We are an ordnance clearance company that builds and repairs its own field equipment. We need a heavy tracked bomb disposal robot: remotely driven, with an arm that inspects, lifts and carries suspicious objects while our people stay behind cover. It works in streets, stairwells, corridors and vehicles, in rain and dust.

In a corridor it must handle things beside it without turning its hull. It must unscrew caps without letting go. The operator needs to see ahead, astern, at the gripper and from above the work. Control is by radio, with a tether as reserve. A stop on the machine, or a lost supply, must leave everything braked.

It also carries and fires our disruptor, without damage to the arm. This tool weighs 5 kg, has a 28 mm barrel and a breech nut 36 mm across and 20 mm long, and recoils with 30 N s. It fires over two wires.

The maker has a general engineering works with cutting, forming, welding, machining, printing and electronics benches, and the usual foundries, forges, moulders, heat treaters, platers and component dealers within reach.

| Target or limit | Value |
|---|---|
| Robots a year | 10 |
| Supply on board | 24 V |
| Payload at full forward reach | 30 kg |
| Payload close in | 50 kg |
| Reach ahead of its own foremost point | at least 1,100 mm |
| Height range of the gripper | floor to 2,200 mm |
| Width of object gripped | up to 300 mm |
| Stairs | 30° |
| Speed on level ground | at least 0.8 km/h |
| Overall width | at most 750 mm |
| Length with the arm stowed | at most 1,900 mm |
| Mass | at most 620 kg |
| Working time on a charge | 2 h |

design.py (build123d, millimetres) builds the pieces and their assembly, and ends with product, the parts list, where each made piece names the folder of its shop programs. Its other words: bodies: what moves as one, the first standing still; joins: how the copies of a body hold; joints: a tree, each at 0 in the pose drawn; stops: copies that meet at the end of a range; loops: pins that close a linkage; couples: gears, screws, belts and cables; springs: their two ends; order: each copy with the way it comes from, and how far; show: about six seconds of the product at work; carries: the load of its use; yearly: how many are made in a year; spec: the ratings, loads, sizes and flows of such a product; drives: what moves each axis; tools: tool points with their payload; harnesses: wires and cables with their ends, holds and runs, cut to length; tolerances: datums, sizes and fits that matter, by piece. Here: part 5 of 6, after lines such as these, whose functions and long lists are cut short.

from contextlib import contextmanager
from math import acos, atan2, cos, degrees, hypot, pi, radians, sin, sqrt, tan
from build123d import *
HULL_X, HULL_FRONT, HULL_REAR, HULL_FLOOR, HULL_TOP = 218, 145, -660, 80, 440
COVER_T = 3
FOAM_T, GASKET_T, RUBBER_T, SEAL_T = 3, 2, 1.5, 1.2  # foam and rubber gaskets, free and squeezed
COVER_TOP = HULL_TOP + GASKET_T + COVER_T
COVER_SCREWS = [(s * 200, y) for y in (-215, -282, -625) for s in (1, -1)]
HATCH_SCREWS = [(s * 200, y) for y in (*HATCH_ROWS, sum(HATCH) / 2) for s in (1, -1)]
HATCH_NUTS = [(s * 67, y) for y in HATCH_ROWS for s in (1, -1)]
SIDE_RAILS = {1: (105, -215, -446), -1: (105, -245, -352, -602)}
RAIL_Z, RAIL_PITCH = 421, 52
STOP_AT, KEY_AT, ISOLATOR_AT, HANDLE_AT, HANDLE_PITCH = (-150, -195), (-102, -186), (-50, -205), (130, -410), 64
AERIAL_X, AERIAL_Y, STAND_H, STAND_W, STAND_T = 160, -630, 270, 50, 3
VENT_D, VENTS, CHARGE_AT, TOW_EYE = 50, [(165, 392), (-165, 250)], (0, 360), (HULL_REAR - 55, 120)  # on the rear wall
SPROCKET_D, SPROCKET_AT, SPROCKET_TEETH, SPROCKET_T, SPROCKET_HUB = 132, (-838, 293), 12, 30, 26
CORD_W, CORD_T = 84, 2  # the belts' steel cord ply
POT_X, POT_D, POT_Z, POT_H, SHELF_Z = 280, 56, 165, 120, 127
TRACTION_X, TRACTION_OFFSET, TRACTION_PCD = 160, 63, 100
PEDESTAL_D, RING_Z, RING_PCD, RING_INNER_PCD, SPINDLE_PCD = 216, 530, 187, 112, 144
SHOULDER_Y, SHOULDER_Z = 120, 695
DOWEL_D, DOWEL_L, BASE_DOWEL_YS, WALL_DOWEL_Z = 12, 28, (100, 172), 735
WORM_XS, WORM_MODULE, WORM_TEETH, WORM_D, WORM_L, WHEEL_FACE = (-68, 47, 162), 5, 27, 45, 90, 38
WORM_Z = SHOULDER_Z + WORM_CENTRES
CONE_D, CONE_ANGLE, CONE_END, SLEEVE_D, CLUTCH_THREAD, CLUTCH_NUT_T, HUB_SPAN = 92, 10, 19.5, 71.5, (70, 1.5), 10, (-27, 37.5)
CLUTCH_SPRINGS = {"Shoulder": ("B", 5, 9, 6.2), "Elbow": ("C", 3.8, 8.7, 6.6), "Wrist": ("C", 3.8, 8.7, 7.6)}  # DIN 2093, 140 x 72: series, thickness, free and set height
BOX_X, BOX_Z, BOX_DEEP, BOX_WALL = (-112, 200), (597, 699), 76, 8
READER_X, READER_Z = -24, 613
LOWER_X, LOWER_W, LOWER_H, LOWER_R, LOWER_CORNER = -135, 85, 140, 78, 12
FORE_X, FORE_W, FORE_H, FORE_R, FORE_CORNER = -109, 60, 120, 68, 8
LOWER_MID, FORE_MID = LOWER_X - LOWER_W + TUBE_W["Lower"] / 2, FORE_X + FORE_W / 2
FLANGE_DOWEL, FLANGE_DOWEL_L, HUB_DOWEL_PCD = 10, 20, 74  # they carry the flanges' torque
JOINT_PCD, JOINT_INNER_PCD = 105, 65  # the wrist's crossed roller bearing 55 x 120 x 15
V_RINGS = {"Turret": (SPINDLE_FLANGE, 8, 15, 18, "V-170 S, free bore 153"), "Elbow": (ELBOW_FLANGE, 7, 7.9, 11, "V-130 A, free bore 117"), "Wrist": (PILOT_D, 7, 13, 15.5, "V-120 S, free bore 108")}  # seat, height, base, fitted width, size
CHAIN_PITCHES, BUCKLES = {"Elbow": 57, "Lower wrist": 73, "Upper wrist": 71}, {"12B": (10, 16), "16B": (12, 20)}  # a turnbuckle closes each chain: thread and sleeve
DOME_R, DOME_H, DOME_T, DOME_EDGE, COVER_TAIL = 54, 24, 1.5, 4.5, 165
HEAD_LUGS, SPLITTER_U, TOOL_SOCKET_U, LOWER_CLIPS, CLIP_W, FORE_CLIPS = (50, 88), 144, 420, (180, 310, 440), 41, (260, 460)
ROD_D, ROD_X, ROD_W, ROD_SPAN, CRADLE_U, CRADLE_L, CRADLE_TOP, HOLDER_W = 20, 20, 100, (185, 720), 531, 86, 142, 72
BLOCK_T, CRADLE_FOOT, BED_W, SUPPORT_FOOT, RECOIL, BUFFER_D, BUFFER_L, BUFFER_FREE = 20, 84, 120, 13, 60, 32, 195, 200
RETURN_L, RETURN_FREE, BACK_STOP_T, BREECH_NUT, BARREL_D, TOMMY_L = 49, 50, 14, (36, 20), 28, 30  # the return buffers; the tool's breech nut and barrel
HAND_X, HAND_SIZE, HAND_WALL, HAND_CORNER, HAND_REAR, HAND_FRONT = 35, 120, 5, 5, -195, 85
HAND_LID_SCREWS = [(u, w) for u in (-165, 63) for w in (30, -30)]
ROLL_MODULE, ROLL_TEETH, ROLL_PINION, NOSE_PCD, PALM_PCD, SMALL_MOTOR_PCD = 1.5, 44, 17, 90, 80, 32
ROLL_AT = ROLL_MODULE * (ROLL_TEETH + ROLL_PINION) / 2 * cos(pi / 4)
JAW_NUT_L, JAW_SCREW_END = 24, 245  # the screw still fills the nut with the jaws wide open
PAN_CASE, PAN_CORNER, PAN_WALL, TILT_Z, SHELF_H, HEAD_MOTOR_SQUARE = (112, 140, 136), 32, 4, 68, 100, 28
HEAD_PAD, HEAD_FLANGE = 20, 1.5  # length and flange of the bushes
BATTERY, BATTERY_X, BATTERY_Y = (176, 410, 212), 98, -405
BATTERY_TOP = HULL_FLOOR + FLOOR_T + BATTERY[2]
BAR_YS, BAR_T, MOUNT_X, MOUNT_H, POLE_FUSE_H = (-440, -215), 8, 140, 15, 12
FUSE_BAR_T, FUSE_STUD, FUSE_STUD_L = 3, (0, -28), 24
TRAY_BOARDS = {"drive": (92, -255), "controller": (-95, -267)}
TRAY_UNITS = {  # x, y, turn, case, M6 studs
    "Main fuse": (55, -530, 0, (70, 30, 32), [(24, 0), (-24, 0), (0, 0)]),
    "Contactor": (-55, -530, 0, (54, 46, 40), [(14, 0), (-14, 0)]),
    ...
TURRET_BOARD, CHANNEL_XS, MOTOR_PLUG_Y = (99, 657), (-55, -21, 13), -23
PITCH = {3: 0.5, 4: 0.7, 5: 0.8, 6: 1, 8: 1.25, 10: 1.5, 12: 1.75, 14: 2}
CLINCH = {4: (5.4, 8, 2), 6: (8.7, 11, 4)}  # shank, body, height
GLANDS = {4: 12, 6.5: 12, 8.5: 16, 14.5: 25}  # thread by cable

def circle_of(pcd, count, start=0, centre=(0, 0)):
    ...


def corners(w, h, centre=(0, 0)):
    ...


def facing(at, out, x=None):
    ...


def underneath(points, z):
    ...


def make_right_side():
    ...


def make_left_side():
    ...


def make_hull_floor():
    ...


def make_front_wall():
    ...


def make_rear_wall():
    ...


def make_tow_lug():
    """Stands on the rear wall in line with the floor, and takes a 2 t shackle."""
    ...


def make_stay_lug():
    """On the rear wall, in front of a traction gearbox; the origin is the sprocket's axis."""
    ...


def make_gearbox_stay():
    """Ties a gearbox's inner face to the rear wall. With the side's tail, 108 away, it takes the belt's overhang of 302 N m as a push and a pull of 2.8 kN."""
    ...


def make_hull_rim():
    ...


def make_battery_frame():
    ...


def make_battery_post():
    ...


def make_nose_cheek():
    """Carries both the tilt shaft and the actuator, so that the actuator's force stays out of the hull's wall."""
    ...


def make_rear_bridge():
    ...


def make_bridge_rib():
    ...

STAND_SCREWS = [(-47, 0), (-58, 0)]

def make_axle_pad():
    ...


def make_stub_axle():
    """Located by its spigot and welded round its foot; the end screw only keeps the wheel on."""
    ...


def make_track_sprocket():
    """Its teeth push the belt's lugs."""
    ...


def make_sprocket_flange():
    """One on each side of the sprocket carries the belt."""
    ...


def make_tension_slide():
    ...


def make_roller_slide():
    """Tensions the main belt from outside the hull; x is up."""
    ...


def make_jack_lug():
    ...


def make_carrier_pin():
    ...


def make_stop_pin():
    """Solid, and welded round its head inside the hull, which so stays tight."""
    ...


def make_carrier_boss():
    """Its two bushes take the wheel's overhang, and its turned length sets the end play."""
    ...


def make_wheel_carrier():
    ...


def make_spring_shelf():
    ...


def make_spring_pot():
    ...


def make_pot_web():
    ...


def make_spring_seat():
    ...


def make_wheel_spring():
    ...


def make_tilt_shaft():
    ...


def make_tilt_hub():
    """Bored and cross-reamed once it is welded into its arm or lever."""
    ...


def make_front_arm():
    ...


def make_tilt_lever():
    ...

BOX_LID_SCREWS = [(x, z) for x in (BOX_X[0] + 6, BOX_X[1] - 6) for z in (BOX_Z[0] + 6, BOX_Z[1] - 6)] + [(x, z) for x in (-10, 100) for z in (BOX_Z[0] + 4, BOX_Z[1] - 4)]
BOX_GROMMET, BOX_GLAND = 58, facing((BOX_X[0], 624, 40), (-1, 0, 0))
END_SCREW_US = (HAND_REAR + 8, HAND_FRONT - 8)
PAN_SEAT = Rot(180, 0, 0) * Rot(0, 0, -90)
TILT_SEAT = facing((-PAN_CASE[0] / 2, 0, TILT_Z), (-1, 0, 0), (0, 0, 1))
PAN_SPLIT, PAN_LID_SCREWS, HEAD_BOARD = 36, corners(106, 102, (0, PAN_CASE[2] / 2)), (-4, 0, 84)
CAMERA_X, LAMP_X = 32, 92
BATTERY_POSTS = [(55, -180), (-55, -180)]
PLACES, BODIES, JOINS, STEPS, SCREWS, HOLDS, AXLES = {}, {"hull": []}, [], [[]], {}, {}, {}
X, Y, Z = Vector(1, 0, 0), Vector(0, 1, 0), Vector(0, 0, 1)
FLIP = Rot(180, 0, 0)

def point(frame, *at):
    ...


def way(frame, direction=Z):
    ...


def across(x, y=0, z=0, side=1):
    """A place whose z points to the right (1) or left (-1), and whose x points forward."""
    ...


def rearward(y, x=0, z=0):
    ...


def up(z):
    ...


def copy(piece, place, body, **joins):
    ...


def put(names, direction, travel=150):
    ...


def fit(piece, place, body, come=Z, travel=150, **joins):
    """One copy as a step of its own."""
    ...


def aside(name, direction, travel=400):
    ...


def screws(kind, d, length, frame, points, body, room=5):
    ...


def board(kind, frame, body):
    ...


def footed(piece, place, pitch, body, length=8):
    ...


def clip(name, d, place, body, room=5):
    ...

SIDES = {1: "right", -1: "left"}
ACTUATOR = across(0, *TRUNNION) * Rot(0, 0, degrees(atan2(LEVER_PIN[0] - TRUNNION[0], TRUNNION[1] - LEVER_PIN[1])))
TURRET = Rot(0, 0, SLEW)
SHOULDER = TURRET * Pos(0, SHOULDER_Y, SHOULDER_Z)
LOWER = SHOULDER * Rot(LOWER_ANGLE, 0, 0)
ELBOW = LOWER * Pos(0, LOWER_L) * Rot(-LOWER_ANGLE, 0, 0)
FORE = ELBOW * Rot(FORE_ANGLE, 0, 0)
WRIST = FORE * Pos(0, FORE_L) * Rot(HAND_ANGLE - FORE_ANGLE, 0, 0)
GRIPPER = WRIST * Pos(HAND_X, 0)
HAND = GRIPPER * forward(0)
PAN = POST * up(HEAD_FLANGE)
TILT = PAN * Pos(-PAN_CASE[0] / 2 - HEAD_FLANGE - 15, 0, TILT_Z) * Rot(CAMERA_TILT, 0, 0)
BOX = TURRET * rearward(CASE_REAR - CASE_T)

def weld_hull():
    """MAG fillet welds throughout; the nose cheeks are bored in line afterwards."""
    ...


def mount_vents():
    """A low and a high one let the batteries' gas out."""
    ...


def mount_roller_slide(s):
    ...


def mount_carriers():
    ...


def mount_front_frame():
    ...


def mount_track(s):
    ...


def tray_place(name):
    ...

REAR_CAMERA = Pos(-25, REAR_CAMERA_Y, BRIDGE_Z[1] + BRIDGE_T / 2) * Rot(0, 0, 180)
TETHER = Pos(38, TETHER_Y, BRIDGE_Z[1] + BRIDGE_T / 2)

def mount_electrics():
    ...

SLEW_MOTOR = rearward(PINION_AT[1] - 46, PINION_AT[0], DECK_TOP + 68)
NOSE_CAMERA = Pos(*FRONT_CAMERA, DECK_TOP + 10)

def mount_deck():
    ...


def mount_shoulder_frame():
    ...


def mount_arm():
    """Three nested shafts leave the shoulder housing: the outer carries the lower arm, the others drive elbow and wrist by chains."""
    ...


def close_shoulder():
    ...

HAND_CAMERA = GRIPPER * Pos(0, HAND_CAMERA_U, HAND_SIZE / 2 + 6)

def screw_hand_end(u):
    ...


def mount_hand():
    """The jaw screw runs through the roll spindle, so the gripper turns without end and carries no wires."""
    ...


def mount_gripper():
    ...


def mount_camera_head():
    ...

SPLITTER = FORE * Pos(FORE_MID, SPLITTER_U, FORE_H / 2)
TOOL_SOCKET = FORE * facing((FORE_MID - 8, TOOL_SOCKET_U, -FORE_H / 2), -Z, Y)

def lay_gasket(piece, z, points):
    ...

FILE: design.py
def mount_covers():
    footed("Tool socket", TOOL_SOCKET, 36, "forearm")
    footed("Cable splitter", SPLITTER * Rot(0, 0, 90), 46, "forearm")
    for k, u in enumerate(LOWER_CLIPS, 1):
        clip(f"lower {k}", 9, LOWER * facing((LOWER_X - LOWER_W, u, -CLIP_W), -X, -Z), "lower arm")
    for k, u in enumerate(FORE_CLIPS, 1):
        clip(f"fore {k}", 6.5, FORE * facing((FORE_MID, u, -FORE_H / 2), -Z, X), "forearm")
    fit("Driver gasket", BOX * up(BOX_DEEP), "turret")
    fit("Driver lid", BOX * up(BOX_DEEP + SEAL_T), "turret")
    screws("Button", 4, 12, BOX * up(BOX_DEEP + SEAL_T + COVER_T), BOX_LID_SCREWS, "turret")
    with aside("hand back", way(HAND, -Z), 60):
        fit("Hand back", HAND * up(HAND_REAR), "hand")
        board("node", HAND * up(HAND_REAR + 15), "hand")
    screw_hand_end(END_SCREW_US[0])
    fit("Hand gasket", GRIPPER * across(HAND_SIZE / 2), "hand")
    fit("Hand lid", GRIPPER * across(HAND_SIZE / 2 + SEAL_T), "hand")
    screws("Button", 4, 10, GRIPPER * across(HAND_SIZE / 2 + SEAL_T + COVER_T), HAND_LID_SCREWS, "hand")
    fit("Pan gasket", PAN * across(PAN_SPLIT), "camera pan")
    fit("Pan lid", PAN, "camera pan", X)
    put([copy("Tapping screw", PAN * across(PAN_SPLIT + 4, y, z), "camera pan") for y, z in PAN_LID_SCREWS], way(PAN, X))
    lay_gasket("Cover gasket", HULL_TOP, COVER_SCREWS + HATCH_SCREWS)
    cover, hatch = up(HULL_TOP + GASKET_T), up(COVER_TOP + GASKET_T)
    with aside("deck cover", [[0, 0, 20], [0, -36, 0], [0, 0, 200]], None):
        plate = fit("Deck cover", cover, "hull")
        put([copy("Clinch nut M6", cover * place, "hull", press=plate) for place in underneath(HATCH_NUTS, 0)], -Z, 15)
        for s, aerial in ((1, "Control aerial"), (-1, "Video aerial")):
            foot = Pos(s * AERIAL_X, AERIAL_Y, COVER_TOP) * Rot(0, 0, 90 - 90 * s)
            HOLDS[aerial] = {"by": fit("Cover grommet", foot, "hull"), "at": point(foot, 0, 0, -COVER_T / 2), "along": way(foot)}
            with aside(f"{SIDES[s]} aerial stand", Z):
                stand = fit("Aerial stand", foot * rearward(0), "hull")
                for y, come in ((STAND_W / 2 + STAND_T, -Z), (-STAND_W / 2, Z)):
                    fit("Stand rib", foot * rearward(y), "hull", come, weld=stand)
            screws("Button", 5, 12, foot * up(STAND_T), STAND_SCREWS, "hull")
            put([copy("Nut M5", foot * place, "hull") for place in underneath(STAND_SCREWS, -COVER_T)], -Z, 15)
            fit(aerial, foot * up(STAND_H), "hull")
            fit("Thin nut M12", foot * up(STAND_H - STAND_T) * FLIP, "hull", travel=25)
        for piece, at in (("Stop button", STOP_AT), ("Arming switch", KEY_AT)):
            fit(piece, Pos(*at, COVER_TOP), "hull")
            fit("Panel nut", Pos(*at, COVER_TOP - COVER_T) * FLIP, "hull")
        fit("Isolator", Pos(*ISOLATOR_AT, COVER_TOP), "hull", -Z)
        fit("Panel nut", Pos(*ISOLATOR_AT, COVER_TOP), "hull")
    screws("Cap", 6, 16, cover * up(COVER_T), COVER_SCREWS, "hull")
    lay_gasket("Hatch gasket", COVER_TOP, HATCH_SCREWS + HATCH_NUTS)
    with aside("fuse hatch", Z):
        fit("Fuse hatch", hatch, "hull")
        fit("Handle", hatch * Pos(*HANDLE_AT, COVER_T), "hull")
        screws("Button", 5, 12, hatch, underneath(circle_of(HANDLE_PITCH, 2, 90, HANDLE_AT), 0), "hull")
    for length, points in ((20, HATCH_SCREWS), (12, HATCH_NUTS)):
        screws("Cap", 6, length, hatch * up(COVER_T), points, "hull")
    for s in SIDES:
        for y in SIDE_RAILS[s]:
            place = facing((s * HULL_X, y, RAIL_Z), s * X, s * Y)
            fit("Side rail", place, "hull")
            screws("Cap", 6, 20, place * up(10), circle_of(RAIL_PITCH, 2), "hull")


weld_hull()
mount_vents()
mount_roller_slide(1)
mount_roller_slide(-1)
mount_carriers()
mount_front_frame()
mount_track(1)
mount_track(-1)
mount_electrics()
mount_deck()
mount_shoulder_frame()
mount_arm()
close_shoulder()
mount_hand()
mount_gripper()
mount_camera_head()
mount_covers()

# Rails: two 12 V batteries in series, a 175 A fuse on an insulated stud at the plus pole, isolator, 150 A main fuse. The charging socket feeds the poles with 15 A by a 20 A fuse, also with the isolator off.
#   DRIVE 24 V, behind the contactor: traction controller (125 A slow fuse; 74 A rated, 188 A for the seconds of peak torque), hull drive board (30 A), turret drive board (30 A, limited by its firmware)
#   BRAKES 24 V, 3 A, from DRIVE on each drive board
#   HAND 24 V, 10 A, from DRIVE on the turret drive board: roll, jaw, pan and tilt motors, 7.9 A with all running
#   AUX 24 V, 5 A, ahead of the contactor: logic (5 V on each board), cameras, lamp and radios (12 V, 1 A converters)
# Traction motors and brakes: traction controller. Slew motor, brake and encoder; tilt actuator and its potentiometer: hull drive board.
# The two drive boards are alike, so the hull's has its third channel and its arm socket spare.
# Shoulder, elbow and wrist motors, brakes and ring encoders: turret drive board, fed by the trunk through the slew spindle.
# Roll and jaw motors, brakes and encoders, hand camera: hand node board. Pan and tilt motors and angle sensors, main camera with its zoom line and microphone, lamp: head node board.
# The stop button and the controller's watchdog lie in series with the contactor's coil: either cuts DRIVE and HAND, and every brake falls in.
# Firing: stop button, arming key, fire relay and arm relay lie in series. Both relays break both poles, and until it is armed the tool's pair is shorted and floats.
# CAN, and the tool's pair are screened twisted pairs. The bus ends in 120 ohm on the controller and in the splitter.
# The tether has an isolated CAN bus of its own, which ends in 120 ohm on the controller and in the console. Every lead passes its gland as one round jacket.
BUS = ["AUX", "GND", "CANH", "CANL", "VIDEO1", "RETURN1", "VIDEO2", "RETURN2", "TOOL+", "TOOL-", "AUDIO"]
ARM_BUS, NODE_BUS = [*BUS, "HAND"], [*BUS[:4], "VIDEO", "RETURN", "AUDIO", "HAND"]
CAMERA_BUS, TETHER_BUS = ["+12V", "GND", "VIDEO", "RETURN", "AUDIO", "LAMP", "TXD", "RXD"], ["SOUND", "GND", "LINKH", "LINKL", "LINE", "LINK_GND"]
COLOURS = ["red", "black", "yellow", "green", "white", "grey", "violet", "brown", "orange", "blue", "pink", "red-blue"]
CONTROLLER, HULL_DRIVE, TURRET_DRIVE, HAND_NODE, HEAD_NODE = "Controller board-1", "Drive board-1", "Drive board-2", "Node board-2", "Node board-1"
HARNESSES = []
LENGTHS = {  # free length of each span
    "Battery link": [66], "Battery plus": [520], "Battery minus": [275], "Charging lead": [26, 175, 150], "Arming lead": [115],
    "Isolator lead": [460], "Fuse link": [51], "Contactor link": [115], "Traction plus": [58],
    "Traction minus": [58], "Hull drive feed": [53, 50, 160], "Controller feed": [135, 53, 175], "Stop lead": [120], "Coil lead": [135, 120], "Traction bus": [95],
    "Hull bus": [215], "Radio modem lead": [370, 115], "Control aerial lead": [155, 255], "Video transmitter lead": [110, 120], "Video aerial lead": [155, 255],
    "Right traction lead": [148, 235, 89, 110, 150], "Left traction lead": [148, 235, 89, 110, 150], "Rear camera lead": [120, 445], "Tether lead": [65, 455],
    "Front camera lead": [220, 195, 130, 190], "Slew lead": [76, 150, 110, 65], "Actuator lead": [285, 355, 105, 65], "Trunk": [53, 50, 200, 135, 550, 115, 215],
    "Shoulder motor lead": [63, 150], "Elbow motor lead": [63, 90], "Wrist motor lead": [63, 100],
    "Shoulder encoder lead": [90, 190], "Elbow encoder lead": [90, 125], "Wrist encoder lead": [90, 110],
    "Arm cable": [315, 460, 131, 131, 515], "Hand cable": [235, 202, 470, 135], "Head cable": [475, 220], "Firing lead": [510, 195],
    "Roll motor lead": [125], "Jaw motor lead": [95], "Hand camera lead": [180, 135], "Pan motor lead": [75], "Tilt motor lead": [80], "Camera cable": [160, 490],
    "Lamp lead": [64],
}


def header(on, number, **more):
    return {"board": on, "ref": f"J{number}", "keyed": "numbered sleeve", **more}


def threaded(on, number):
    """A plug whose housing goes on after its wires have passed a grommet or gland."""
    return header(on, number, fitted_in_place=True)


def socket(on, by, frame, at, out):
    place = frame * facing(at, out)
    return {"on": on, "by": by, "at": point(place), "out": way(place), "row": way(place, X)}


def stud(name, k, out):
    *_, case, studs = TRAY_UNITS[name]
    return {"on": f"{name}-1", "by": "ring M6", "at": point(tray_place(name), *studs[k], case[2] + 4), "out": list(out), "row": [0, 0, 1]}


def pole(side, k, out):
    return {"on": "Battery-1" if side > 0 else "Battery-2", "by": "ring M8", "at": point(Pos(side * BATTERY_X, BATTERY_Y), *BATTERY_POSTS[k], BATTERY_TOP + 5), "out": list(out), "row": [0, 0, 1]}


def isolator_stud(side):
    return {"on": "Isolator-1", "by": "ring M6", "at": point(Pos(*ISOLATOR_AT, COVER_TOP), 12 * side, -28, -20), "out": [side, 0, 0], "row": [0, -1, 0]}


def jacket_end(at, along):
    return {"by": "strip", "at": list(at), "along": list(along)}


def led(frame, *points):
    return [point(frame, *p) for p in points]


def harness(name, after, ends, runs, holds=None, **conductors):
    """A run lists ends, holds and the points between them, and may end in its cover; each span takes the next of the harness's free lengths."""
    lengths, laid = iter(LENGTHS.get(name, ())), []
    for run in runs:
        stations, via = [s for s in run if not isinstance(s, dict)], []
        for station in stations[:-1]:
            via += [station, next(lengths, 0)] if isinstance(station, str) else [list(station)]
        laid.append({"via": via + stations[-1:], **(run[-1] if isinstance(run[-1], dict) else {})})
    used = {s: HOLDS[s] for run in runs for s in run if isinstance(s, str) and s in HOLDS}
    HARNESSES.append({"name": name, "after": after, "ends": ends, "holds": {**used, **(holds or {})}, "runs": laid, **conductors})


def wires(nets, a, b, size, amps, first=(1, 1)):
    return [[net, f"{a}.{first[0] + k}", f"{b}.{first[1] + k}", f"{size} {COLOURS[k]}", amps] for k, net in enumerate(nets)]


def cable(kind, d, a, b, nets, amps, power=None):
    """power: the size of the motors' feed and return in a hybrid cable, whose AUX core is 0.5."""
    sizes = {"GND": f" {power} mm2", "HAND": f" {power} mm2", "AUX": " 0.5 mm2"} if power else {}
    cores = [[net, str(k + 1), str(k + 1), COLOURS[k] + sizes.get(net, ""), amps if k == 1 or net == "HAND" else min(amps, 1) if k == 0 else 0.05] for k, net in enumerate(nets)]
    return {"kind": f"{len(nets)}x{kind}", "d": d, "from": a, "to": b, "cores": cores}


def motor_cable(kind, d, tails):
    """One round jacket from a unit through its gland; inside the hull its cores go on as those tails."""
    cores = [[net, start.split(".")[1], start.split(".")[1], f"{wire.split()[-1]} {wire.split()[0]} mm2", amps] for net, start, _, wire, amps in tails]
    return {"cables": [{"kind": f"{len(cores)}x{kind}", "d": d, "from": "unit", "to": "jacket", "cores": cores}], "wires": tails}


def twisted_pair(first, a, b):
    """Two neighbours of the bus as a cable of their own."""
    k = BUS.index(first)
    return {"kind": "2x0.14 screened twisted-pair robot cable", "d": 3, "from": a, "to": b, "cores": [[BUS[i], str(i + 1), str(i + 1), COLOURS[i], 0.05] for i in (k, k + 1)]}


def lead(name, after, a, b, via, nets, size="AWG24", amps=0.5):
    harness(name, after, {"a": a, "b": b}, [["a", *via, "b", {"cover": "twisted"}]], wires=wires(nets, "a", "b", size, amps))


def strap(name, a, b, via, net, size="25 mm2 silicone", amps=120):
    harness(name, HULL_OPEN, {"a": a, "b": b}, [["a", *via, "b"]], wires=[[net, "a.1", "b.1", f"{size} {'black' if net == 'GND' else 'red'}", amps]])


def jacketed(name, after, a, b, via, kind, d, nets, amps, power=None):
    harness(name, after, {"a": a, "b": b}, [["a", *via, "b"]], cables=[cable(kind, d, "a", "b", nets, amps, power)])


def feed(amps):
    return [["DRIVE", "plus.1", "power.2", "AWG12 silicone red", amps], ["GND", "minus.1", "power.1", "AWG12 silicone black", amps]]


HYBRID = "0.14 screened twisted-pair robot cable"
HULL_OPEN, DECK_ON, LIDS_OFF, SLEEVE = "Tether socket-1", "Small camera-2", "Cable splitter-1", {"cover": "sleeve"}


def wire_supply():
    strap("Battery link", pole(-1, 0, X), pole(1, 1, -X), [], "MID")
    fused = {**pole(-1, 1, -X), "on": "Pole fuse-1", "at": point(PLACES["Pole fuse"][0], -3, 0, POLE_FUSE_H)}
    strap("Battery plus", fused, isolator_stud(-1), [(-196, -575, 335), (-196, -400, 385), (-165, -270, 415), (-115, -235, 425)], "BATTERY")
    strap("Battery minus", pole(1, 0, X), stud("Fuse block", 1, X), [(196, -555, 325), (190, -490, 370), (130, -467, 378)], "GND")
    harness("Charging lead", HULL_OPEN, {"socket": socket("Charging socket-1", "lead", rearward(HULL_REAR, *CHARGE_AT), (0, 0, -22), -Z),
                                         "plus": socket("Pole fuse-1", "lead", PLACES["Pole fuse"][0], (11, 0, POLE_FUSE_H / 2), X), "minus": stud("Fuse block", 9, -Y)},
            [["socket", "fork"], ["fork", (-30, -584, 345), (-90, -610, 322), "plus"], ["fork", (-5, -530, 378), "minus"]], {"fork": {"at": [0, -612, CHARGE_AT[1]], "along": [0, 1, 0]}},
            wires=[["CHARGE", "socket.1", "plus.1", "2.5 mm2 silicone red", 15], ["GND", "socket.2", "minus.1", "2.5 mm2 silicone black", 15]])
    strap("Isolator lead", isolator_stud(1), stud("Main fuse", 0, X), [(30, -240, 424), (130, -340, 420), (150, -470, 405), (130, -525, 375)], "SWITCHED")
    strap("Fuse link", stud("Main fuse", 1, -X), stud("Contactor", 0, X), [], "FUSED")
    strap("Contactor link", stud("Contactor", 1, -X), stud("Fuse block", 0, -X), [(-110, -498, 378)], "DRIVE")
    for k, net in enumerate(("DRIVE", "GND")):
        strap(f"Traction {('plus', 'minus')[k]}", stud("Fuse block", 2 + k, Y), stud("Traction controller", k, -Y), [], net, amps=90)
    harness("Hull drive feed", HULL_OPEN, {"plus": stud("Fuse block", 6, Y), "minus": stud("Fuse block", 7, Y), "power": header(HULL_DRIVE, 1)},
            [["plus", "fork"], ["minus", "fork"], ["fork", (22, -300, 402), "power", {"cover": "twisted"}]], {"fork": {"at": [36, -385, 388], "along": [0, 1, 0]}}, wires=feed(24))
    harness("Controller feed", HULL_OPEN, {"plus": stud("Main fuse", 2, Y), "minus": stud("Fuse block", 8, -X), "power": header(CONTROLLER, 1)},
            [["plus", (20, -495, 392), "fork"], ["minus", "fork"], ["fork", (-28, -320, 392), "power", {"cover": "twisted"}]], {"fork": {"at": [-20, -430, 396], "along": [0, 1, 0]}},
            wires=[["AUX", "plus.1", "power.1", "0.75 mm2 red", 4], ["GND", "minus.1", "power.2", "0.75 mm2 black", 4]])


def wire_hull():
    traction = tray_place("Traction controller")
    lead("Stop lead", HULL_OPEN, header(CONTROLLER, 2), socket("Stop button-1", "JST XH 2", Pos(*STOP_AT, COVER_TOP), (0, 0, -45), -Z), [(-110, -205, 375), (-135, -185, 365)], ["AUX", "STOP"], "AWG22")
    lead("Arming lead", HULL_OPEN, header(CONTROLLER, 12), socket("Arming switch-1", "JST PH 2", Pos(*KEY_AT, COVER_TOP), (0, 0, -40), -Z), [(-130, -215, 385), (-105, -195, 372)], ["STOP", "KEYED"])
    lead("Coil lead", HULL_OPEN, header(CONTROLLER, 3), socket("Contactor-1", "lead", tray_place("Contactor"), (-18, 23, 14), Y), [(-92, -320, 365), "coil"], ["STOP", "COIL"], "AWG22")
    lead("Traction bus", HULL_OPEN, header(CONTROLLER, 4), socket("Traction controller-1", "JST XH 3", traction, (-10, 34, 26), Z), [(-35, -305, 380)], ["GND", "CANH", "CANL"], amps=0.05)
    lead("Hull bus", HULL_OPEN, header(CONTROLLER, 10), header(HULL_DRIVE, 8), [(0, -285, 378), (100, -300, 378)], BUS[:4], "AWG22")
    for s, radio, number, nets, aerial in ((1, "Radio modem", 5, ["TXD", "RXD"], "Control aerial"), (-1, "Video transmitter", 6, ["VIDEO", "AUDIO"], "Video aerial")):
        place, nets = tray_place(radio), ["RADIO_12V", "GND", *nets]
        via = [(-130, -302, 365), (0, -303, 345), (120, -315, 342), radio] if s > 0 else [(-140, -315, 362), radio]
        lead(f"{radio} lead", HULL_OPEN, header(CONTROLLER, number), socket(f"{radio}-1", f"JST XH {len(nets)}", place, (31, -12 * s, 15), X), via, nets)
        harness(f"{aerial} lead", "@deck cover", {"a": {**socket(f"{radio}-1", "SMA", place, (-31, 0, 16), -X), "fitted_in_place": True}, "b": socket(f"{aerial}-1", "SMA", Pos(s * AERIAL_X, AERIAL_Y), (0, 0, COVER_TOP + STAND_H - 14), -Z)},
                [["a", (s * 156, -615, 365), aerial, "b"]], cables=[{"kind": "coax RG174", "d": 2.8, "from": "a", "to": "b"}])
    for k, (s, side) in enumerate(SIDES.items()):
        ends = {"unit": socket(f"Traction gearmotor-{k + 1}", "lead", Pos(s * TRACTION_X, *SPROCKET_AT), (-63 * s, TRACTION_OFFSET, 135), -s * X), "jacket": jacket_end((s * 100, -455, 395), (0, 1, -0.2)),
                "plus": stud("Traction controller", 2 + 2 * k, s * X), "minus": stud("Traction controller", 3 + 2 * k, s * X), "brake": socket("Traction controller-1", "JST XH 2", traction, (68 * s, 22, 16), s * X)}
        tails = [["MOTOR+", "jacket.1", "plus.1", "10 mm2 silicone red", 45], ["MOTOR-", "jacket.2", "minus.1", "10 mm2 silicone black", 45],
                 ["BRAKE+", "jacket.3", "brake.1", "0.25 mm2 silicone white", 0.8], ["BRAKE-", "jacket.4", "brake.2", "0.25 mm2 silicone brown", 0.8]]
        harness(f"{side.capitalize()} traction lead", HULL_OPEN, ends, [["unit", (s * 48, -752, 418), f"{side} motor", (s * 68, -555, 408), "jacket"], *(["jacket", end] for end in ("plus", "minus", "brake"))],
                **motor_cable("0.25 silicone cable", 14.5, tails))
    jacketed("Rear camera lead", HULL_OPEN, socket("Small camera-1", "lead", REAR_CAMERA, (0, -28, 22), -Y), threaded(CONTROLLER, 8), ["rear camera", (-60, -500, 412), (-108, -330, 395)], "0.14 screened cable", 4, ["+12V", "GND", "VIDEO4"], 0.3)
    jacketed("Tether lead", HULL_OPEN, socket("Tether socket-1", "lead", TETHER, (0, 25, 28), Y), threaded(CONTROLLER, 9), ["tether", (-30, -500, 406), (-70, -335, 402)], "0.25 screened twisted-pair cable", 6.5, TETHER_BUS, 0.05)
    jacketed("Front camera lead", DECK_ON, socket("Small camera-2", "lead", NOSE_CAMERA, (0, -28, 22), -Y), threaded(CONTROLLER, 7),
             [(-112, 215, 485), (-138, 208, 450), (-100, 195, 390), "front camera", "wall 1", "wall 2", (-175, -165, 372)], "0.14 screened cable", 4, ["+12V", "GND", "VIDEO3"], 0.3)
    for k, name, end, via, size, amps in (
            (2, "Slew lead", socket("Slew motor-1", "lead", SLEW_MOTOR, (-50, -10, 130), -Z), ["deck", (95, -125, 400)], "1.5 mm2", 9),
            (1, "Actuator lead", socket("Tilt actuator-1", "lead", ACTUATOR, (0, 48, 15), Y), [(45, 268, 505), (88, 250, 470), (88, 215, 392), "actuator", (55, -100, 378)], "2.5 mm2", 15)):
        cores = [(f"M{k}A", "motor.1", size, amps), (f"M{k}B", "motor.2", size, amps), *((net, f"sensor.{n}", "0.25 mm2", 0.05) for n, net in enumerate(("+5V", "GND", f"POS{k}"), 1))]
        cores += [("BRAKES", "motor.3", size, 0.5), (f"BRAKE{k}", "motor.4", size, 0.5)] if k == 2 else []
        tails = [[net, f"jacket.{n + 1}", pin, f"{section} {COLOURS[n]}", load] for n, (net, pin, section, load) in enumerate(cores)]
        ends = {"unit": end, "jacket": jacket_end((8 + 36 * k, -185, 384), -Y), "motor": threaded(HULL_DRIVE, 1 + k), "sensor": threaded(HULL_DRIVE, 4 + k)}
        harness(name, DECK_ON, ends, [["unit", *via, "jacket"], ["jacket", (TRAY_BOARDS["drive"][0] + CHANNEL_XS[k - 1], -250, 392), "motor"], ["jacket", "sensor"]], **motor_cable("0.25 robot cable", 8.5, tails))


def wire_turret():
    ends = {"plus": stud("Fuse block", 4, Y), "minus": stud("Fuse block", 5, Y), "master": header(CONTROLLER, 11), "power": header(TURRET_DRIVE, 1), "bus": header(TURRET_DRIVE, 8)}
    harness("Trunk", LIDS_OFF, ends, [["plus", "fork"], ["minus", "fork"], ["fork", (-12, -300, 365), (-7, -245, 341), "tray"], ["master", (-50, -240, 375), (-12, -238, 352), "tray"],
                                      ["tray", (-5, -140, 325), (0, -65, 290), (0, -3, 345), (0, 0, 420), (0, 0, 590), "turret"],
                                      ["turret", *led(BOX, (-2, 672, 30), (5, 668, 62)), "power"], ["turret", *led(BOX, (5, 680, 30), (60, 662, 36), (125, 645, 48)), "bus", SLEEVE]],
            {"fork": {"at": [-36, -385, 384], "along": [0, 1, 0]}}, wires=feed(30) + wires(BUS[:2], "master", "bus", "AWG22 flex", 1) + wires(BUS[-1:], "master", "bus", "AWG24 flex", 0.05, (len(BUS),) * 2),
            cables=[twisted_pair(net, "master", "bus") for net in ("CANH", "VIDEO1", "VIDEO2", "TOOL+")])
    for k, (name, x, amps) in enumerate(zip(("Shoulder", "Elbow", "Wrist"), WORM_XS, (17, 13, 13)), 1):
        column = TURRET_BOARD[0] + CHANNEL_XS[k - 1]
        via = led(BOX, (x + (column - x) / 5, 664, BOX_GROMMET), (x + (column - x) * 0.7, 642, 62))
        harness(f"{name} motor lead", LIDS_OFF, {"a": socket(f"{name} gearmotor-1", "lead", BOX, (x, WORM_Z - 52, 100), -Z), "b": threaded(TURRET_DRIVE, 1 + k)},
                [["a", f"{name.lower()} motor", {"cover": "shrink"}], [f"{name.lower()} motor", *via, "b"]],  # the tubing is lined with adhesive, and the grommet seals on it
                wires=wires([f"M{k}A", f"M{k}B"], "a", "b", "2.5 mm2 silicone", amps) + wires(["BRAKES", f"BRAKE{k}"], "a", "b", "1.5 mm2 silicone", 0.5, (3, 3)))
        jacketed(f"{name} encoder lead", LIDS_OFF, socket(f"Encoder reader-{k}", "lead", TURRET, (x + READER_X, SHOULDER_Y - 18, READER_Z), -Y), threaded(TURRET_DRIVE, 4 + k),
                 [f"{name.lower()} encoder", *led(BOX, ((x + READER_X + column) / 2, 650, 42))], "0.14 cable", 4, ["+5V", "GND", f"POS{k}"], 0.05)

def wire_arm():
    splitter, outside = "Cable splitter-1", LOWER_X - LOWER_W - DOME_H - 22
    jacketed("Arm cable", LIDS_OFF, threaded(TURRET_DRIVE, 9), socket(splitter, "mould", SPLITTER, (-17, -17, 21), Vector(-0.5, -1, 0.3)),
             [*led(BOX, (105, 678, 66), (10, 620, 60), (-70, 624, 40)), "box", *led(SHOULDER, (-222, -120, -68), (outside, 0, -10), (-235, 88, 78)), "lower 1", "lower 2", "lower 3",
              *led(ELBOW, (-245, -8, -100), (outside - 25, -25, 20), (-205, 5, 120))], HYBRID, 8.5, ARM_BUS, 7.9, 1)
    jacketed("Hand cable", LIDS_OFF, socket(splitter, "mould", SPLITTER, (25, 8, 12), X), {**threaded(HAND_NODE, 1), "amps": 8.5},  # with the 0.75 mm2 contacts
             [*led(FORE, (-28, 160, 40), (-40, 180, -45), (-60, 220, -70)), "fore 1", "fore 2", *led(WRIST, (-51, -40, -130), (-11, -50, -220), (29, -105, -160)), "hand", *led(HAND, (-15, 30, -112), (-32, 5, -130))],
             HYBRID, 6.5, NODE_BUS, 7.3, 0.75)
    jacketed("Head cable", LIDS_OFF, socket(splitter, "mould", SPLITTER, (0, 0, 30), Vector(0, -0.5, 1)), threaded(HEAD_NODE, 1),
             [*led(PAN, (-5, 170, -75), (-50, 110, -95), (-45, 45, -85)), "head", *led(PAN, (-32, 10, 32), (0, -28, 48), (38, -34, 62))], HYBRID, 6.5, NODE_BUS, 1, 0.75)
    harness("Firing lead", LIDS_OFF, {"a": socket(splitter, "mould", SPLITTER, (25, -8, 20), X), "b": socket("Tool socket-1", "mould", TOOL_SOCKET, (0, 0, 12), Z)},
            [["a", *led(FORE, (4, 150, 20), (19, 190, -150), (14, 270, -245)), "cuff", {"cover": "yellow conduit 8"}], ["cuff", *led(FORE, (-61, 410, -135)), "b"]],
            {"cuff": {"body": "forearm", "at": point(FORE, 4, 355, -215), "along": way(FORE, Vector(-0.2, 0.6, 0.8))}}, cables=[cable("0.5 cable", 4.8, "a", "b", ["TOOL+", "TOOL-"], 1)])
    for k, name, at, via, amps in ((1, "Roll", (ROLL_AT + 8, -ROLL_AT - 8, -79), (14, -32, -125), 2.7), (2, "Jaw", (0, 0, -125), (10, 10, -146), 4.2)):
        nets = [f"M{k}A", f"M{k}B", "+5V", "GND", f"POS{k}", f"QUAD{k}", "HAND", f"BRAKE{k}"]
        harness(f"{name} motor lead", LIDS_OFF, {"a": socket(f"{name} gearmotor-1", "lead", HAND, at, -Z), "b": header(HAND_NODE, 1 + k)}, [["a", point(HAND, *via), "b"]],
                wires=wires(nets[:2], "a", "b", "AWG20", amps) + wires(nets[2:6], "a", "b", "AWG26", 0.05, (3, 3)) + wires(nets[6:], "a", "b", "AWG20", 0.2, (7, 7)))
    jacketed("Hand camera lead", LIDS_OFF, socket("Small camera-3", "lead", HAND_CAMERA, (0, -28, 22), -Y), threaded(HAND_NODE, 4),
             [*led(HAND, (0, -86, -40), (0, -97, -92)), "hand camera", *led(HAND, (-22, -25, -115), (-34, 5, -140))], "0.14 screened cable", 4, CAMERA_BUS[:4], 0.3)
    for k, name, seat, at, out, via in ((1, "Pan", PAN_SEAT, (10, 20, -HEAD_PAD - 13), Y, (40, 15, 45)), (2, "Tilt", TILT_SEAT, (58, 4, -HEAD_PAD - 13), X, (10, 15, 124))):
        lead(f"{name} motor lead", LIDS_OFF, socket(f"Head gearmotor-{k}", "lead", PAN * seat, at, out), header(HEAD_NODE, 1 + k), led(PAN, via), [f"M{k}A", f"M{k}B", "+5V", "GND", f"POS{k}"], "AWG26", 0.3)
    harness("Camera cable", LIDS_OFF, {"a": threaded(HEAD_NODE, 4), "b": socket("Main camera-1", "M8 8", TILT, (CAMERA_X - 15, -80, SHELF_H + 12), Vector(0, -1, 0))},
            [["a", *led(PAN, (25, -45, 88), (10, -52, 50), (-30, -42, 30)), "camera", *led(PAN, (-50, -130, -25), (-85, -205, 60), (-65, -170, 185)), "b"]],
            cables=[cable(HYBRID, 6, "a", "b", CAMERA_BUS, 0.9)])
    jacketed("Lamp lead", LIDS_OFF, socket("Head lamp-1", "lead", TILT, (LAMP_X, -22, SHELF_H + 7), -Y), socket("Main camera-1", "M5 3", TILT, (CAMERA_X + 29, -72, SHELF_H + 14), X),
             [], "0.14 cable", 3, ["+12V", "LAMP"], 0.5)  # it lies in the rain, so its plug is sealed to IP67


wire_supply()
wire_hull()
wire_turret()
wire_arm()

# ======== The list of pieces
OLIVE, BLACK, ZINC, STEEL = "#4d4c33 paint", "#1d1f22 paint", "zinc steel", "blackened steel"
S235, S355, C45, CRMO, STAINLESS, BRONZE = "mild steel S235", "structural steel S355", "steel C45", "alloy steel 42CrMo4", "stainless steel 304", "phosphor bronze"
ALU, SHEET, HARD_ALU = "aluminium 6061-T6", "aluminium 5052-H32", "aluminium 7075-T6"
MADE = [
    (S235, OLIVE, "Hull floor, Front wall, Hull rim, Battery frame, Battery post, Turret deck"),
    (S235, BLACK, "Rear wall, Rear bridge, Bridge rib, Battery bar, Stay lug, Gearbox stay"),
    (S355, OLIVE, "Right side, Left side, Aerial stand, Stand rib, Roller slide, Nose cheek, Axle pad, Jack lug, Carrier pin, Stop pin, Wheel carrier, Carrier boss, Stub axle, Spring shelf, Spring pot, Pot web"),
    (S355, BLACK, "Tow lug, Lower elbow cover, Forearm elbow cover, Idler boss, Tension slide, Tilt hub, Front arm, Tilt lever, Jaw, Jaw link, Camera bracket"),
    ("wear steel 450 HB", STEEL, "Jaw crank"),
    (C45, ZINC, "Track sprocket, Sprocket flange, Sprocket washer, Spring seat"),
    (C45, STEEL, "Slew spindle, Shoulder clutch hub, Elbow clutch hub, Wrist clutch hub, Preload spacer, Shoulder spacer, Elbow spacer, Wrist spacer, Idler spacer, Clutch cone, Chain sprocket 30, Chain sprocket 45, Elbow sprocket, Jaw coupling"),
    (CRMO, STEEL, "Tilt shaft, Worm, Clutch nut, Link pin, Shoulder shaft, Elbow shaft, Wrist shaft, Elbow hub, Joint hub, Idler shaft, Roll spindle, Jaw screw"),
    ("case-hardening steel 16MnCr5", STEEL, "Slew gear, Slew pinion, Roll gear, Roll pinion"),
    (STAINLESS, "stainless steel", "Holder rod, Worm shim"),
    (STAINLESS, STEEL, "Ring cover"),
    (BRONZE, "bronze", "Worm wheel, Jaw nut"),
    ("spring steel", STEEL, "Wheel spring"),
    (ALU, OLIVE, "Road wheel, Twin wheel, Lower tube, Lower strip, Forearm tube"),
    (ALU, BLACK, "Return roller, Hub cap, Side rail, Camera arm, Pedestal, Shoulder base, Left cheek, Shoulder cheek, Elbow cheek, Right cheek, Motor wall, Worm wall, Shoulder lid, Side cover, Worm cap, Driver box"),
    (ALU, BLACK, "Lower head, Elbow head, Forearm head, Wrist cap, Breech block, Recoil stop, Rod support, Muzzle block, Hand tube, Hand back, Hand front, Roll nose, Camera plate, Camera strut, Camera post, Tilt boss"),
    (ALU, "aluminium", "Tool cradle, Tool clamp, Recoil sleeve, Roll motor plate, Jaw motor plate"),
    (HARD_ALU, BLACK, "Palm"),
    (SHEET, OLIVE, "Deck cover, Fuse hatch, Holder plate, Lower window lid, Forearm window lid"),
    (SHEET, BLACK, "Chin plate, Side plate, Port cover, Driver lid, Lower cover, Forearm cover, Lower dome, Joint dome, Hand lid"),
    (SHEET, "aluminium", "Tray, Name plate"),
    ("rubber NR", "#3a3833 rubber", "Main belt, Front belt"),
    ("rubber EPDM", "black rubber", "Driver gasket, Hand gasket, Pan gasket, Jaw pad"),
    ("foam", "black rubber", "Cover gasket, Hatch gasket, Trunk seal, Battery cushion"),
    ("PA12", "#26282b plastic", "Pan case, Pan lid"),
    ("FR4", "green", "Drive board, Controller board, Node board"),
]


def bought(name, grams=None, material="steel", finish=None, threads=(), **more):
    return {"bought": name, **({"grams": grams, "material": material} if grams else {}), **({"finish": finish} if finish else {}), **({"threads": list(threads)} if threads else {}), **more}


def threads(d, points, z0, z1, male=False, pitch=None):
    return [{"male": male, "d": d, "pitch": pitch or PITCH[d], "from": [x, y, z0], "to": [x, y, z1]} for x, y in points]


def stud_threads(name):
    *_, case, studs = TRAY_UNITS[name]
    return threads(6, studs, case[2] + 16, case[2] + 4, True)


def gearmotor(case, output, name, grams, finish, case_threads=(), output_threads=()):
    return {case: bought(name, grams[0], "steel", finish, case_threads), output: bought(name, grams[1], "steel", "steel", output_threads)}


AXIS = [(0, 0)]
SPRING_PINS = {"Tilt pin": (16, 70), "Clutch pin": (6, 28), "Coupling pin": (6, 24)}
STANDARDS = {"Cap": "ISO4762", "Button": "ISO7380", "Countersunk": "ISO10642", "Hexagon": "ISO4017", "Set": "ISO4026"}
BEARING_NAMES = {"6205": ("ball bearing 6205-2RS, 25 x 52 x 15", 130), "6008": ("ball bearing 6008-2RS, 40 x 68 x 15", 190), "6208": ("ball bearing 6208-2RS, 40 x 80 x 18", 370),
                 "32006": ("tapered roller bearing 32006 X (30 x 55 x 17)", 170),
                 "32011": ("tapered roller bearing 32011 X (55 x 90 x 23)", 550), "32012": ("tapered roller bearing 32012 X (60 x 95 x 23)", 590)}
DOWELS = {"Nut pin": (8, 36), "Housing dowel": (DOWEL_D, DOWEL_L), "Cover dowel": (6, 14), "Flange dowel": (FLANGE_DOWEL, FLANGE_DOWEL_L)}
LOCK_NUTS = {"KM11": (55, 2, 75, 11, 160), "KM8": (40, 1.5, 58, 9, 85), "KM6": (30, 1.5, 45, 7, 45), "KM5": (25, 1.5, 38, 7, 30)}  # thread, pitch, outside, height, grams
SLEW_DRIVE = "worm gear motor 24 V 200 W, 320 to 1, 110 N m, with brake and multi-turn encoder"
PIECES = {
    **{name: {"folder": name.lower().replace(" ", "_"), "material": material, "finish": finish} for material, finish, names in MADE for name in names.split(", ")},
    **{name: bought(f"{STANDARDS[kind]} M{d}x{length}", finish="stainless steel") for name, (kind, d, length) in SCREWS.items()},
    **{f"Bearing {size} {ring}": bought(name, share * grams, "bearing steel", "steel") for size, (name, grams) in BEARING_NAMES.items() for ring, share in (("inner", 0.4), ("outer", 0.6))},
    **{name: bought("parallel key DIN6885 " + name[4:].replace("x", " x "), finish="steel") for name in PLACES if name.startswith("Key")},
    **gearmotor("Traction gearmotor", "Traction output", "worm gear motor 24 V 750 W, 80 to 1, 118 N m, with brake", (20000, 1700), BLACK,
                threads(8, circle_of(TRACTION_PCD, 4, 45), 0, -16) + threads(8, circle_of(TRACTION_PCD, 4, 45), -100, -84), threads(10, AXIS, 100.5, 76.5)),
    **gearmotor("Tilt actuator", "Tilt actuator rod", "electric linear actuator 24 V 350 W, 12000 N, 14 mm/s, stroke 150, with potentiometer and end switches", (9500, 1400), BLACK,
                threads(12, AXIS, 38, 23) + threads(12, AXIS, -38, -23), threads(12, AXIS, -8, -26)),
    **gearmotor("Slew gearbox", "Slew output", SLEW_DRIVE, (3200, 430), BLACK, threads(8, circle_of(66, 4, 45), 0, 18), threads(8, AXIS, -59.5, -41.5)),
    "Slew motor": bought(SLEW_DRIVE, 3000, "steel", "aluminium"),
    **gearmotor("Shoulder gearmotor", "Shoulder output", "planetary gear motor 24 V 400 W, 111 to 1, 103 N m, with brake", (5100, 170), "aluminium"),
    **gearmotor("Elbow gearmotor", "Elbow output", "planetary gear motor 24 V 300 W, 67 to 1, 51 N m, with brake", (4500, 170), "aluminium"),
    **gearmotor("Wrist gearmotor", "Wrist output", "planetary gear motor 24 V 300 W, 44 to 1, 33 N m, with brake", (4500, 170), "aluminium"),
    **gearmotor("Roll gearmotor", "Roll output", "planetary gear motor 42 mm, 24 V 50 W, 172 to 1, 15 N m, with brake and encoder", (830, 22), "steel", threads(4, circle_of(SMALL_MOTOR_PCD, 4), 0, -8)),
    **gearmotor("Jaw gearmotor", "Jaw output", "planetary gear motor 42 mm, 24 V 80 W, 32 rpm, 17 N m, with brake and encoder", (830, 22), "steel", threads(4, circle_of(SMALL_MOTOR_PCD, 4), 0, -8)),
    **gearmotor("Head gearmotor", "Head output", "worm gear motor 24 V 5 W, 5 rpm, 2.5 N m, with magnetic angle sensor", (175, 17), "steel", threads(4, corners(HEAD_MOTOR_SQUARE, HEAD_MOTOR_SQUARE), 0, -10)),
    "Slewing ring outer": bought("bolted crossed roller bearing 90 x 210 x 25, static 76.8 kN", 3041, "bearing steel", STEEL),
    "Slewing ring inner": bought("bolted crossed roller bearing 90 x 210 x 25, static 76.8 kN", 1859, "bearing steel", STEEL, threads(8, circle_of(RING_INNER_PCD, 12), 25, 0)),
    "Joint bearing outer": bought("bolted crossed roller bearing 55 x 120 x 15, static 29.5 kN", 620, "bearing steel", STEEL),
    "Joint bearing inner": bought("bolted crossed roller bearing 55 x 120 x 15, static 29.5 kN", 380, "bearing steel", STEEL, threads(5, circle_of(JOINT_INNER_PCD, 8), 0, 15)),
    **{f"Elbow bearing {ring}": bought("axial-radial roller bearing YRT 50, 50 x 126 x 30, static 49.5 kN radial and 280 kN axial", grams, "bearing steel", "steel") for ring, grams in (("outer", 550), ("inner", 1050))},
    **{f"{joint} V-ring": bought(f"V-ring seal {size}, NBR", round(0.003 * seat * high * base), "rubber", "black rubber") for joint, (seat, high, base, _, size) in V_RINGS.items()},
    **{f"Thrust bearing {part}": bought("axial ball bearing 51101 (12 x 26 x 9)", 11, "bearing steel", "steel") for part in ("seat", "runner")},
    **{f"{name} cord ply": bought(f"rubberised steel cord fabric {CORD_W} x {CORD_T}, 28 cords, 110 kN, endless", grams, finish="grey steel") for name, grams in (("Main", 1600), ("Front", 740))},
    **{f"{name} chain": bought(f"{kind}, {CHAIN_PITCHES[name]} pitches, with anchor bolts and a cross-drilled M{BUCKLES[size][0]} turnbuckle of class 10.9, wire-locked", grams, finish="grey steel")
       for name, size, kind, grams in (("Elbow", "16B", "roller chain 16B-1, 60 kN", 4150), ("Lower wrist", "12B", "reinforced roller chain 12BH-1, 40 kN", 2160), ("Upper wrist", "12B", "reinforced roller chain 12BH-1, 40 kN", 2110))},
    **{f"Lock nut {size}": bought(f"self-locking shaft nut {size}, M{d} x {pitch}", grams, finish="steel", threads=threads(d, AXIS, 0, high, pitch=pitch))
       for size, (d, pitch, _, high, grams) in LOCK_NUTS.items()},
    "Tilt bush": bought("flanged bronze bush 50 x 56 x 23", 120, "sintered bronze", "bronze"),
    **{name: bought("flanged composite bush 25 x 28 x 16.5, flange 35, steel-backed bronze and PTFE", 19, "sintered bronze", "bronze") for name in ("Carrier bush", "Idler bush")},
    "Cradle bush": bought("wrapped composite bush 20 x 23 x 25, steel-backed bronze and PTFE", 18, "sintered bronze", "bronze"),
    "Thrust ring": bought("sintered bronze thrust washer 42 x 62 x 4.5", 50, "sintered bronze", "bronze"),
    "Shaft bush 45": bought("flanged composite bush 45 x 50 x 30, flange 58, steel-backed bronze and PTFE", 90, "sintered bronze", "bronze"),
    "Shaft bush 30": bought("flanged composite bush 30 x 34 x 16, flange 42, steel-backed bronze and PTFE", 30, "sintered bronze", "bronze"),
    "Head bush": bought("flanged plain bush 25 x 28 x 21.5, flange 35, plastic", 4, "acetal (POM)", "grey plastic"),
    "Screw bush": bought("sintered bush 12 x 16 x 12", 7, "sintered bronze", "bronze"),
    **{f"{name} clutch spring": bought(f"disc spring DIN 2093 {series} 140 x 72 x {thick}, free height {free}", round(88 * thick), "spring steel", STEEL) for name, (series, thick, free, _) in CLUTCH_SPRINGS.items()},
    "Preload shim": bought("shim ring 60 x 75 x 0.5, steel, DIN 988", 6, finish="steel"),
    "Tilt shim": bought("shim ring 50 x 62 x 1, steel, DIN 988", 8, finish="steel"),
    "Grease nipple": bought("grease nipple DIN 71412 A M6 x 1", 3, finish=ZINC, threads=threads(6, AXIS, 0, -5.5, True)),
    "Vent": bought("hooded enclosure vent M50 x 1.5 with filter, 16 cm2, IP55", 40, "PA6", "black plastic", threads(VENT_D, AXIS, 0, -16, True, 1.5)),
    "Vent nut": bought("gland lock nut M50 x 1.5", 8, "PA6", "black plastic", threads(VENT_D, AXIS, 0, 7, pitch=1.5)),
    "Felt seal": bought("felt ring 108 x 118 x 5", 3, "felt", "grey felt"),
    "Disc spring": bought("disc spring washer DIN 6796 M8", 3, "spring steel", STEEL),
    "Encoder ring": bought("magnetic ring 134 x 124 x 6, absolute", 90, finish="grey steel"),
    "Encoder reader": bought("absolute magnetic read head 5 V, PWM output", 30, "aluminium", "aluminium"),
    "Axle washer": bought("thick washer DIN 7349 M12, 13 x 30 x 6", 27, finish=ZINC),
    "Washer M8": bought("thick washer 8.4 x 30 x 4", 20, finish=ZINC),
    "Pin washer": bought("large washer 5.3 x 15 x 1.2", 1.5, finish=STEEL),
    "Gasket washer": bought("spacer washer 6.4 x 12 x 2", 1.3, finish="stainless steel"),
    **{f"Clinch nut M{d}": bought(f"CLINCH M{d}") for d in CLINCH},
    "Thin nut M12": bought("ISO4035 M12"),
    "Panel nut": bought("panel nut M22 x 1.5", 8, "brass", "nickel", threads(22, AXIS, 0, 5, pitch=1.5)),
    **{name: bought(f"slotted spring pin ISO 8752 {d} x {length}, heavy duty", finish=STEEL) for name, (d, length) in SPRING_PINS.items()},
    **{name: bought(f"hardened dowel pin {d} m6 x {length}, steel, ISO 8734", round(0.0061 * d * d * length), finish="steel") for name, (d, length) in DOWELS.items()},
    "Tapping screw": bought("TAPPING 2.9x13"),
    "Shoulder screw": bought("shoulder screw 16 x 25, M12", 85, finish="stainless steel", threads=threads(12, AXIS, 0, -13, True)),
    "Tommy screw": bought(f"tommy screw with collar M8 x {TOMMY_L}", 72, finish="stainless steel", threads=threads(8, AXIS, 0, -TOMMY_L, True)),
    "Tether eye": bought("eye bolt DIN 580 M12", 180, finish=STEEL, threads=threads(12, AXIS, 0, -20, True)),
    "Board spacer": bought("spacer sleeve 3.2 x 6 x 6", 0.2, "PA6", "white plastic"),
    "Short pillar": bought("aluminium spacer 5.3 x 10 x 25", 4, "aluminium", "aluminium"),
    "Long pillar": bought("aluminium spacer 5.3 x 10 x 40", 6, "aluminium", "aluminium"),
    "Recoil buffer": bought(f"polyurethane tube spring {BUFFER_D} x {ROD_D}, 80 Shore A, free length {BUFFER_FREE}, 45 N/mm", 115, "TPU", "#4a2a2a plastic"),
    "Return buffer": bought(f"polyurethane tube spring {BUFFER_D} x {ROD_D}, 80 Shore A, free length {RETURN_FREE}, 180 N/mm", 29, "TPU", "#4a2a2a plastic"),
    "Rubber mount": bought("rubber buffer 20 x 15, M6 stud and M6 socket", 16, "rubber", "black rubber", threads(6, AXIS, 0, -7, True) + threads(6, AXIS, MOUNT_H, MOUNT_H - 9)),
    "Handle": bought("bridge handle 64, M5", 25, "PA6", "black plastic", threads(5, circle_of(HANDLE_PITCH, 2, 90), 0, 11)),
    **{f"{name} grommet": bought(f"rubber sealing grommet for a {hole} mm hole, {wall} mm panel, IP67, closed on its cable", 2, "rubber", "black rubber")
       for name, hole, wall in (("Box", 20, BOX_WALL), ("Encoder", 9, 5), ("Cover", 7, COVER_T))},
    **{f"Cable clip {d}": bought(f"cushioned cable clip for {d} mm, M4", 6, finish="stainless steel") for d in (6.5, 9, 11)},
    **{f"Gland {cable}": bought(f"nickel-plated gland, thread M{d} x 1.5, IP68, closed on {cable} mm", d, "brass", "nickel", threads(d, AXIS, 0, -10, True, 1.5)) for cable, d in GLANDS.items()},
    "Gland nut": bought("gland lock nut M12 x 1.5", 2, "brass", "nickel", threads(12, AXIS, 0, 3, pitch=1.5)),
    **{f"Nut M{d}": bought(f"ISO4032 M{d}") for d in (5, 6, 8, 10)},
    "Tie mount": bought("self-adhesive cable tie mount 20 x 20", 1, "PA6", "white plastic"),
    "Battery": bought("lead gel battery 12 V 120 Ah, with handles", 38000, "ABS", "grey plastic", threads(8, BATTERY_POSTS, BATTERY[2] + 5, BATTERY[2] - 9)),
    "Pole fuse": bought("battery terminal fuse 175 A, 58 V, with a 20 A fused charging lead", 14, "PBT-GF30", "black plastic"),
    "Pole fuse holder": bought("battery terminal fuse holder 300 A, 58 V, tinned copper bar with an insulated M8 stud", 55, "copper", "nickel", threads(8, [FUSE_STUD], FUSE_BAR_T + FUSE_STUD_L, FUSE_BAR_T, True)),
    "Main fuse": bought("fuse holder with 150 A main fuse and 5 A auxiliary fuse, 32 V", 110, "PBT-GF30", "black plastic", stud_threads("Main fuse")),
    "Fuse block": bought("fuse block 32 V with negative bus, slow fuses 125 A, 30 A and 30 A", 360, "PBT-GF30", "black plastic", stud_threads("Fuse block")),
    "Contactor": bought("contactor 24 V coil, 200 A", 430, "PBT-GF30", "black plastic", stud_threads("Contactor")),
    "Traction controller": bought("two-channel motor controller 24 V, 2 x 120 A, CAN, with brake outputs", 800, "aluminium", "aluminium", stud_threads("Traction controller")),
    "Radio modem": bought("radio modem 12 V 5 W", 180, "aluminium", "aluminium"),
    "Video transmitter": bought("video transmitter 12 V 6 W, with sound channel", 180, "aluminium", "aluminium"),
    "Tether socket": bought("tether socket in a surface housing, IP67", 160, "aluminium", BLACK),
    "Tool socket": bought("moulded two-pole socket for a firing tool, IP67", 9, "PA6", "black plastic"),
    "Cable splitter": bought("moulded three-way cable splitter with 120 ohm CAN terminator, IP67", 90, "PA6", "black plastic"),  # moulded to order by the cable maker
    "Stop button": bought("emergency stop button 22 mm, 40 mm head, twist release, 1 NC, one-piece", 45, "PA6", "#d8401c plastic", threads(22, AXIS, 0, -14, True, 1.5)),
    "Arming switch": bought("key switch 22 mm, 24 V 4 A, 1 NO, key comes out when off, IP67", 50, "brass", "nickel", threads(22, AXIS, 0, -14, True, 1.5)),
    "Charging socket": bought("two-pole panel socket 22 mm, 25 A, with cap, IP67", 30, "PA6", "black plastic", threads(22, AXIS, 0, -18, True, 1.5)),
    "Isolator": bought("battery isolator switch 24 V 200 A", 140, "PA6-GF30", "black plastic", threads(22, AXIS, 0, 14, True, 1.5)),
    "Small camera": bought("colour camera 12 V 3 W with LED ring, IP67", 160, "aluminium", BLACK),
    "Main camera": bought("zoom camera 12 V 5 W with serial control and microphone, in a weatherproof case", 620, "aluminium", "#e8e6df paint", threads(5, circle_of(28, 2, 90), 0, 9)),
    "Head lamp": bought("spotlight 12 V 5 W, with LEDs, on a foot", 110, "aluminium", "aluminium", threads(5, circle_of(28, 2, 90), 0, 9)),
    "Control aerial": bought("whip aerial 430 mm, 50 ohm, M12 foot", 70, finish=BLACK, threads=threads(12, AXIS, 0, -14, True)),
    "Video aerial": bought("rod aerial 220 mm, 50 ohm, M12 foot", 70, finish=BLACK, threads=threads(12, AXIS, 0, -14, True)),
}
PIECES["Spring pot"]["threads"] = threads(12, AXIS, POT_H, POT_H - 14)
PIECES["Clutch nut"]["threads"] = threads(CLUTCH_THREAD[0], AXIS, 0, CLUTCH_NUT_T, pitch=CLUTCH_THREAD[1])
for joint in CLUTCH_SPRINGS:
    PIECES[f"{joint} clutch hub"]["threads"] = threads(CLUTCH_THREAD[0], AXIS, HUB_SPAN[1], CONE_END + 5.5, True, CLUTCH_THREAD[1])
PIECES["Jaw screw"]["threads"] = threads(14, AXIS, JAW_SCREW_END, 177, True)
PIECES["Jaw nut"]["threads"] = [{"male": False, "d": 14, "pitch": PITCH[14], "from": [0, -JAW_NUT_L / 2, 0], "to": [0, JAW_NUT_L / 2, 0]}]

# These are bolted up, and their dowel holes drilled and reamed through both; they are marked and stay a set. A mandrel through the cheeks' seats keeps the housing in line meanwhile.
# The slew gear is hard by then: its ground holes guide the tools into the spindle.
REAMED_TOGETHER = [["Slew spindle", "Slew gear"], ["Shoulder shaft", "Lower head"], ["Elbow hub", "Forearm head"],
                   *([plate, f"{side} cheek"] for plate in ("Shoulder base", "Motor wall", "Worm wall") for side in ("Left", "Shoulder", "Elbow", "Right"))]


def copies(name, shape):
    return [place * shape for place in PLACES[name]]


if __name__ == "__main__":
    assembly = Compound(children=[
        *copies("Hull floor", make_hull_floor()),  # Hull floor
        *copies("Battery frame", make_battery_frame()),  # Battery frame
        *copies("Battery post", make_battery_post()),  # Battery post
        *copies("Front wall", make_front_wall()),  # Front wall
        *copies("Rear wall", make_rear_wall()),  # Rear wall
        *copies("Right side", make_right_side()),  # Right side
        *copies("Left side", make_left_side()),  # Left side
        *copies("Hull rim", make_hull_rim()),  # Hull rim
        *copies("Tow lug", make_tow_lug()),  # Tow lug
        *copies("Stay lug", make_stay_lug()),  # Stay lug
        *copies("Gearbox stay", make_gearbox_stay()),  # Gearbox stay
        *copies("Bridge rib", make_bridge_rib()),  # Bridge rib
        *copies("Rear bridge", make_rear_bridge()),  # Rear bridge
        *copies("Nose cheek", make_nose_cheek()),  # Nose cheek
        *copies("Axle pad", make_axle_pad()),  # Axle pad
        *copies("Stub axle", make_stub_axle()),  # Stub axle
        *copies("Jack lug", make_jack_lug()),  # Jack lug
        *copies("Carrier pin", make_carrier_pin()),  # Carrier pin
        *copies("Stop pin", make_stop_pin()),  # Stop pin
        *copies("Pot web", make_pot_web()),  # Pot web
        *copies("Spring pot", make_spring_pot()),  # Spring pot
        *copies("Roller slide", make_roller_slide()),  # Roller slide
        *copies("Spring seat", make_spring_seat()),  # Spring seat
        *copies("Wheel spring", make_wheel_spring()),  # Wheel spring
        *copies("Wheel carrier", make_wheel_carrier()),  # Wheel carrier
        *copies("Spring shelf", make_spring_shelf()),  # Spring shelf
        *copies("Carrier boss", make_carrier_boss()),  # Carrier boss
        *copies("Tilt hub", make_tilt_hub()),  # Tilt hub
        *copies("Tilt lever", make_tilt_lever()),  # Tilt lever
        *copies("Tilt shaft", make_tilt_shaft()),  # Tilt shaft
        *copies("Front arm", make_front_arm()),  # Front arm
        *copies("Tension slide", make_tension_slide()),  # Tension slide
        *copies("Sprocket flange", make_sprocket_flange()),  # Sprocket flange
        *copies("Track sprocket", make_track_sprocket()),  # Track sprocket
